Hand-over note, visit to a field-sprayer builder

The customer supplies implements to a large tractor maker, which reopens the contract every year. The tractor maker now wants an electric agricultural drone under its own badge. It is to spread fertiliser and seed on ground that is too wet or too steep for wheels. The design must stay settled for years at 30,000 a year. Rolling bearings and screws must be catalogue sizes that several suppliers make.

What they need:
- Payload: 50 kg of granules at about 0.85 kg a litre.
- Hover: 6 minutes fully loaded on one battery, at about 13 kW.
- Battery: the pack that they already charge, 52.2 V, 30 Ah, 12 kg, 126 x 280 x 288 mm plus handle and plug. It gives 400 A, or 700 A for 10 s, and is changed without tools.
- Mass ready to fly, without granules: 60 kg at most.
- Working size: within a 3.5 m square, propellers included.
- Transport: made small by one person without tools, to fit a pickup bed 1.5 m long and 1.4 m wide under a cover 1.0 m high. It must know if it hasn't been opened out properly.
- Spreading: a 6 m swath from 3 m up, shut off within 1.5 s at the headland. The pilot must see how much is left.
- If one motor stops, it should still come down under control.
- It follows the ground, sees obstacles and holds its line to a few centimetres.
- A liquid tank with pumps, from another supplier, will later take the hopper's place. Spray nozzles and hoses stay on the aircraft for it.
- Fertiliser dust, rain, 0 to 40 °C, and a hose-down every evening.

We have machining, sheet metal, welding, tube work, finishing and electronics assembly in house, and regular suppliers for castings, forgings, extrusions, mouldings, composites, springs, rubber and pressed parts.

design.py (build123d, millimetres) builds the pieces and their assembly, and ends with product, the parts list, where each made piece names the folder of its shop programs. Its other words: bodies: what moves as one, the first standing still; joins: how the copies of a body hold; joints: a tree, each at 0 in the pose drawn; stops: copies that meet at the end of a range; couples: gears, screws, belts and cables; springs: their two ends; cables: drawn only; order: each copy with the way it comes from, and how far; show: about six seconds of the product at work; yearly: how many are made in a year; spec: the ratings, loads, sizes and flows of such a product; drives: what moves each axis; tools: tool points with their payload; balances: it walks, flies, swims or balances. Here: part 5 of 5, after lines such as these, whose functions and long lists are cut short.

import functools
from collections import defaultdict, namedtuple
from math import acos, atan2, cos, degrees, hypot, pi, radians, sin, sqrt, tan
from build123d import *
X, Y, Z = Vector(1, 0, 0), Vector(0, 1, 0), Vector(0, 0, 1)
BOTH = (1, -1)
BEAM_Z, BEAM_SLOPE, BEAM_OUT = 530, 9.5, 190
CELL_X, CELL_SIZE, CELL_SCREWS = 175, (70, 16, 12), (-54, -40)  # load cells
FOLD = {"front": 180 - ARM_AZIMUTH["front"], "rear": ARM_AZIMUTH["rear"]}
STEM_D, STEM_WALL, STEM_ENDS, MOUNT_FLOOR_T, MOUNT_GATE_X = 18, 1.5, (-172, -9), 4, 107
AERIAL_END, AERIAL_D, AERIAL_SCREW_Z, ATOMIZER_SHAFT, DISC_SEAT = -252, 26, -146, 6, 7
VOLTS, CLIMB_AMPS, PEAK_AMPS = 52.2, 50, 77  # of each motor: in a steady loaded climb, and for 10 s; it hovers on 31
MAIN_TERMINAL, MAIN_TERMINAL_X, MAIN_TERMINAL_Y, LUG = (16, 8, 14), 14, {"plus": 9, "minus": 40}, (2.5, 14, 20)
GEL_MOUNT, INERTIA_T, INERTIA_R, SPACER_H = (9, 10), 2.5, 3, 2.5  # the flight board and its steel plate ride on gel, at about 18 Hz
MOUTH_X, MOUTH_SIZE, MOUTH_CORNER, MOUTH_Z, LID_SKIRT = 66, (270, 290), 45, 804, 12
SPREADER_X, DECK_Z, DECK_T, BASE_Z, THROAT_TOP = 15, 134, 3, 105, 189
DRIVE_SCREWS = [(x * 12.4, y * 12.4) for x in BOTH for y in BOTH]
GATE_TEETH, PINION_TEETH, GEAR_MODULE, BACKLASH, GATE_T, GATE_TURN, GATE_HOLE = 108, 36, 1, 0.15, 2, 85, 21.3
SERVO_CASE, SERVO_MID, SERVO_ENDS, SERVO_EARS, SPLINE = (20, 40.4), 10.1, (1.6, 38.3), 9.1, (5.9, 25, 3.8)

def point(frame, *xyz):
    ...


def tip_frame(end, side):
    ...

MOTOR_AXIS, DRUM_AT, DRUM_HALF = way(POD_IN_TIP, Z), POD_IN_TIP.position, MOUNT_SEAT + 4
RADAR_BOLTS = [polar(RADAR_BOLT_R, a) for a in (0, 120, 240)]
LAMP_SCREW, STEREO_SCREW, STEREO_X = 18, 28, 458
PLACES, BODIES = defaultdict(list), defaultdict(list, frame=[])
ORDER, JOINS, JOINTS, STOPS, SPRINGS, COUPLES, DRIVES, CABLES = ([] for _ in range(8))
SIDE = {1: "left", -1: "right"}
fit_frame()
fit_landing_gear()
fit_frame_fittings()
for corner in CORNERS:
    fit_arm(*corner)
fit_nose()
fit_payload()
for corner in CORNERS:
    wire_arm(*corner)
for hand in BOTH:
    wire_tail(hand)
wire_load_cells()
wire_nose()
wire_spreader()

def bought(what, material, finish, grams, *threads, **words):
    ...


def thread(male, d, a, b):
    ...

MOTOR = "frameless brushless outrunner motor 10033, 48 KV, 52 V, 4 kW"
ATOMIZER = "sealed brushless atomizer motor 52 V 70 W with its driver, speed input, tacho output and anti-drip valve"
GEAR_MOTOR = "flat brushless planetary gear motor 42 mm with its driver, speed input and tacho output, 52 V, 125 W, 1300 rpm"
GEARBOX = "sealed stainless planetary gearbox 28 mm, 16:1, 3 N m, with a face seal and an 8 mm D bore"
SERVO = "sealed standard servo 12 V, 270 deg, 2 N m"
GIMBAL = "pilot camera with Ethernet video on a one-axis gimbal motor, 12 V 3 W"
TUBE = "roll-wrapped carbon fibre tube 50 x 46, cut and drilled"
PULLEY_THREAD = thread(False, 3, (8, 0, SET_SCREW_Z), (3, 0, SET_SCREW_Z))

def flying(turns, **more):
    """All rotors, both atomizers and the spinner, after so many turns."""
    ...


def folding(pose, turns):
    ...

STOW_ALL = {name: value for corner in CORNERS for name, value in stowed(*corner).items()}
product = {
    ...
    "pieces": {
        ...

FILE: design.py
        "Shim": bought("shim ring DIN 988 25 x 35 x 0.5", "stainless steel", "stainless steel", 1.8),
        **{f"Motor bearing {ring}": bought("ball bearing 6905-2RS C3, 25 x 42 x 9", "stainless steel 440C", "stainless steel", grams)
           for ring, grams in (("inner", 14), ("outer", 28))},
        **{f"Spinner bearing {ring}": {"bought": "BEARING 688", "finish": "stainless steel"} for ring in ("inner", "outer")},
        "Spinner washer": bought("large washer ISO 7093 M6", "stainless steel", "stainless steel", 3),
        "Panel nut": bought("panel nut M12 x 1", "brass", "nickel", 2, thread(False, 12, (0, 0, 0), (0, 0, 3))),
        "Spacer": bought("spacer sleeve 3.2 x 6 x 2.5", "PA6", "black plastic", 0.1),
        "Gel mount": bought("silicone gel mount 9 x 10, 0.45 N/mm, M3 stud and M3 hole", "silicone", "grey rubber", 1.5, thread(True, 3, (0, 0, 0), (0, 0, -5)),
                            thread(False, 3, (0, 0, GEL_MOUNT[1]), (0, 0, GEL_MOUNT[1] - 4.5))),
        "Compass": bought("potted three-axis compass on CAN, 12 V 0.3 W", "PC", "black plastic", 18),
        "Main terminal": bought("board power terminal 16 x 16, 36 pins, with an M8 stud, 240 A continuous, 400 A for 10 s", "brass", "tin-plated steel", 22,
                                thread(True, 8, (0, 0, MAIN_TERMINAL[1]), (0, 0, sum(MAIN_TERMINAL[1:])))),
        "Main lug": bought("right-angle crimp lug 25 mm2, M8, with a shrink sleeve", "copper", "tin-plated steel", 14),
        "Vent membrane": bought("water-repellent ePTFE vent membrane on a frame of closed-cell foam, IP67", "foam", "black rubber", 0.4),
        "Potting": bought("two-part silicone potting compound, 0.8 W/mK", "silicone", "black rubber", 50),
        "Circlip": bought("shaft circlip DIN 471 25 x 1.2, groove 23.9 x 1.3", "spring steel", "blackened steel", 1.9),
        "Hinge bush": bought("flanged composite bush 10 x 12 x 12, flange 18", "mild steel strip with sintered bronze and PTFE lining", "tin-plated steel", 4.2),
        "Front arm tube": bought(TUBE, "carbon fibre", "#28292c plastic", 290),
        "Rear arm tube": bought(TUBE, "carbon fibre", "#28292c plastic", 290),
        "Stator": bought(MOTOR, "steel", "copper", 850),
        "Magnet ring": bought(MOTOR, "steel", "#242527 paint", 280),
        "Thermal pad": bought("self-adhesive thermal pad 1 mm", "acrylic foam", "grey rubber", 8),
        "Phase plug": bought("sealed snap-in single-pole socket and plug, 4 mm contact, 80 A", "PA6", "black plastic", 3),
        "Aerial": bought("rod aerial 2.4 and 5.8 GHz", "ABS", "black plastic", 30,
                         thread(False, 3, (AERIAL_D / 2, 0, AERIAL_SCREW_Z), (STEM_D / 2, 0, AERIAL_SCREW_Z))),
        "Atomizer motor": bought(ATOMIZER, "aluminium", "#242527 paint", 190),
        "Atomizer shaft": bought(ATOMIZER, "stainless steel", "stainless steel", 4, thread(False, 3, (0, 0, -11), (0, 0, -5))),
        "Lock sensor": bought("linear Hall sensor with PWM output in an M5 stud, 12 V", "stainless steel", "stainless steel", 1, thread(True, 5, (0, 0, 0), (0, 0, 8))),
        "Load cell": bought("bending beam load cell 50 kg", "aluminium", "aluminium", 35, thread(False, 4, (0, 0, 1), (0, 0, CELL_SIZE[2]))),
        "Cell buffer": bought("conical buffer 14 x 12, 90 Shore A, with an M4 stud", "rubber", "black rubber", 3, thread(True, 4, (0, 0, 0), (0, 0, -8))),
        "Bumper": bought("push-in bumper 13 x 6.5 for a 4 hole, 80 Shore A", "rubber", "black rubber", 0.9),
        "Tail grommet": bought("rubber grommet 14 x 10 for a 4 wall", "rubber EPDM", "black rubber", 0.8),
        "Stem bush": bought("cable bush 15 x 13", "PA6", "black plastic", 0.5),
        "Gland nut": bought("gland lock nut M12 x 1.5", "brass", "nickel", 2, {**thread(False, 12, (0, 0, 0), (0, 0, 3)), "pitch": 1.5}),
        "Arm lamp": bought("self-adhesive white LED lamp module 12 V 0.7 W", "PC", "white plastic", 2),
        "Hose coupling": bought("hose union 7 mm with cap nut and flange", "acetal", "black plastic", 14),
        "Battery socket": bought("blade battery socket with CAN contacts, 60 V, 400 A continuous, 700 A for 10 s", "PBT-GF30", "black plastic", 190),
        "Battery": bought("lithium battery pack 14S 52.2 V 30 Ah with protection board, thermistor, current gauge on CAN, fuse, power switch and release key", "PC", "#3c3d41 plastic", 12000),
        "Front radar": bought("phased array radar 24 GHz, 12 V 12 W", "ASA", "#a9adb3 plastic", 380, *[thread(False, 4, p, p + Z * 10) for p in RADAR_BOLTS]),
        "Rear radar": bought("rear and downward radar 24 GHz, 12 V 4 W", "ASA", "#4a4c4f plastic", 220),
        "RTK aerial": bought("helical RTK GNSS aerial", "ASA", "#a9adb3 plastic", 35, thread(True, 12, (0, 0, 0), (0, 0, -10))),
        "Payload plug": bought("sealed in-line socket and plug, 63 V 12 A, with a clip for a 26 tube", "PA6", "black plastic", 30),
        "Head lamp": bought("twin LED lamp 12 V 6 W", "aluminium", "#4a4c4f paint", 40, *[thread(False, 3, (0, s * LAMP_SCREW, 0), (0, s * LAMP_SCREW, 7)) for s in BOTH]),
        "Stereo camera": bought("stereo camera module with depth processor and Ethernet video, 12 V 2 W", "aluminium", "black plastic", 50),
        "Radio": bought("control and video link module with two Ethernet ports, 12 V 5 W", "aluminium", "black paint", 70),
        "Gimbal yoke": bought(GIMBAL, "PC", "#55575a plastic", 80),
        "Pilot camera": bought(GIMBAL, "PC", "#6f7175 plastic", 45),
        "Drive motor": bought(GEAR_MOTOR, "steel", "steel", 330, *[thread(False, 4, (*p, 0), (*p, 8)) for p in DRIVE_SCREWS]),
        "Drive shaft": bought(GEAR_MOTOR, "steel", "steel", 10),
        "Reducer": bought(GEARBOX, "stainless steel", "stainless steel", 70),
        "Reducer sun": bought(GEARBOX, "steel", "steel", 4),
        "Reducer carrier": bought(GEARBOX, "stainless steel", "stainless steel", 24),
        "Gate servo": bought(SERVO, "PA6", "black plastic", 59),
        "Servo shaft": bought(SERVO, "steel", "steel", 1, thread(False, 3, (0, 0, -SPLINE[2]), (0, 0, 2))),
        "Pulley": bought("timing pulley HTD 3M, 20 teeth, for a 9 belt, bore 8", "aluminium", "aluminium", 9, PULLEY_THREAD),
        "Lock knob": bought("knurled thumb screw DIN 464 M5 x 12 with a locking patch", "stainless steel", "black plastic", 18, thread(True, 5, (0, 0, 0), (0, 0, -12))),
        "Belt": bought("timing belt HTD 225-3M-9", "rubber", "black rubber", 5),
    },
    "bodies": BODIES,
    "joins": JOINS,
    "joints": JOINTS,
    "stops": STOPS,
    "springs": SPRINGS,
    "couples": COUPLES,
    "drives": DRIVES,
    "tools": [{"on": "Hopper-1", "at": [MOUTH_X, 0, BEAM_Z], "payload_kg": 50}],
    "balances": True,
    # Supply rails
    #   52.2 V, 250 A in loaded hover, 400 A in a steady climb, 616 A for 10 s: battery (its button, fuse and protection switch cut everything),
    #     socket, a plus and a minus lead of 25 mm2 side by side in each side beam, four M8 terminals of the power board
    #   52.2 V, fused 80 A each: power board to the eight speed controllers
    #   52.2 V, fused 4 A each: power board to the spray module's driver board, and through the payload plug to the spreader's
    #   12 V, 5 A: converter on the power board, for flight board, compass, radars, cameras, radio, head lamps and lock sensors
    #   12 V, 1 A and 3.3 V: converter and regulator on each speed controller and driver board; 3.3 V, 1 A on the flight board
    # Loads and inputs
    #   8 rotor motors, 77 A peak, sensorless, no brake: a controller board each, with three shunts; three plugged phase leads; through the arm
    #     two thin-wall 6 mm2 cores (4.3 across) and the rotors' own CAN pair in one braid, with a keyed plug at both ends
    #   8 arm lamps: switched 12 V output of each controller board
    #   2 atomizers: supply, speed and tacho from the spray module, through the rear arms and stems; their hoses end at the unions for the liquid tank
    #   spinner motor (its own driver draws 2.7 A at most): supply, speed and tacho from the spreader's board; gate servo: that board's servo plug
    #   camera tilt, stereo camera, 2 radars, radio, compass: 12 V and CAN plugs of the power board; battery gauge: a CAN plug of that board
    #   pilot and stereo camera: an Ethernet lead each to the radio; 2 rod aerials: coax to the radio
    #   4 lock sensors, 2 head lamps: plugs of the power board, read and switched by the flight board
    #   3 load cells, 2 RTK aerials: plugs of the flight board
    "cables": CABLES,
    "order": ORDER,
    "show": [{"light": True, "seconds": 0.3},
             {"move": flying(2, gate=GATE_TURN, **{"camera tilt": 70}), "seconds": 1.5, "steady": True},
             {"move": flying(5, gate=0, **{"camera tilt": 0}), "seconds": 2.2, "steady": True},
             {"move": folding(STOW_ALL, 5), "seconds": 1},
             *[{"move": {f"{end} {side} arm": FOLD[end] for side in SIDE.values()}, "seconds": 1.2} for end in FOLD]],
    "spec": {"grams": 51000, "volts": VOLTS, "watts": 13000, "run_hours": 0.1,  # 101 kg at take-off less 50 kg of granules; hover at 1860 rpm
             "loads": [{"on": "Motor mount-1", "newtons": 248, "way": Z, "at": point(tip_frame("front", 1), DRUM_AT)}],
             "flows": [{"of": "granules", "in": [MOUTH_X, 0, MOUTH_Z - 20], "out": [SPREADER_X, 34, BASE_Z + 1],
                        "open": {"gate": 0}, "shut": {"gate": GATE_TURN}, "bore": 20}]},
}
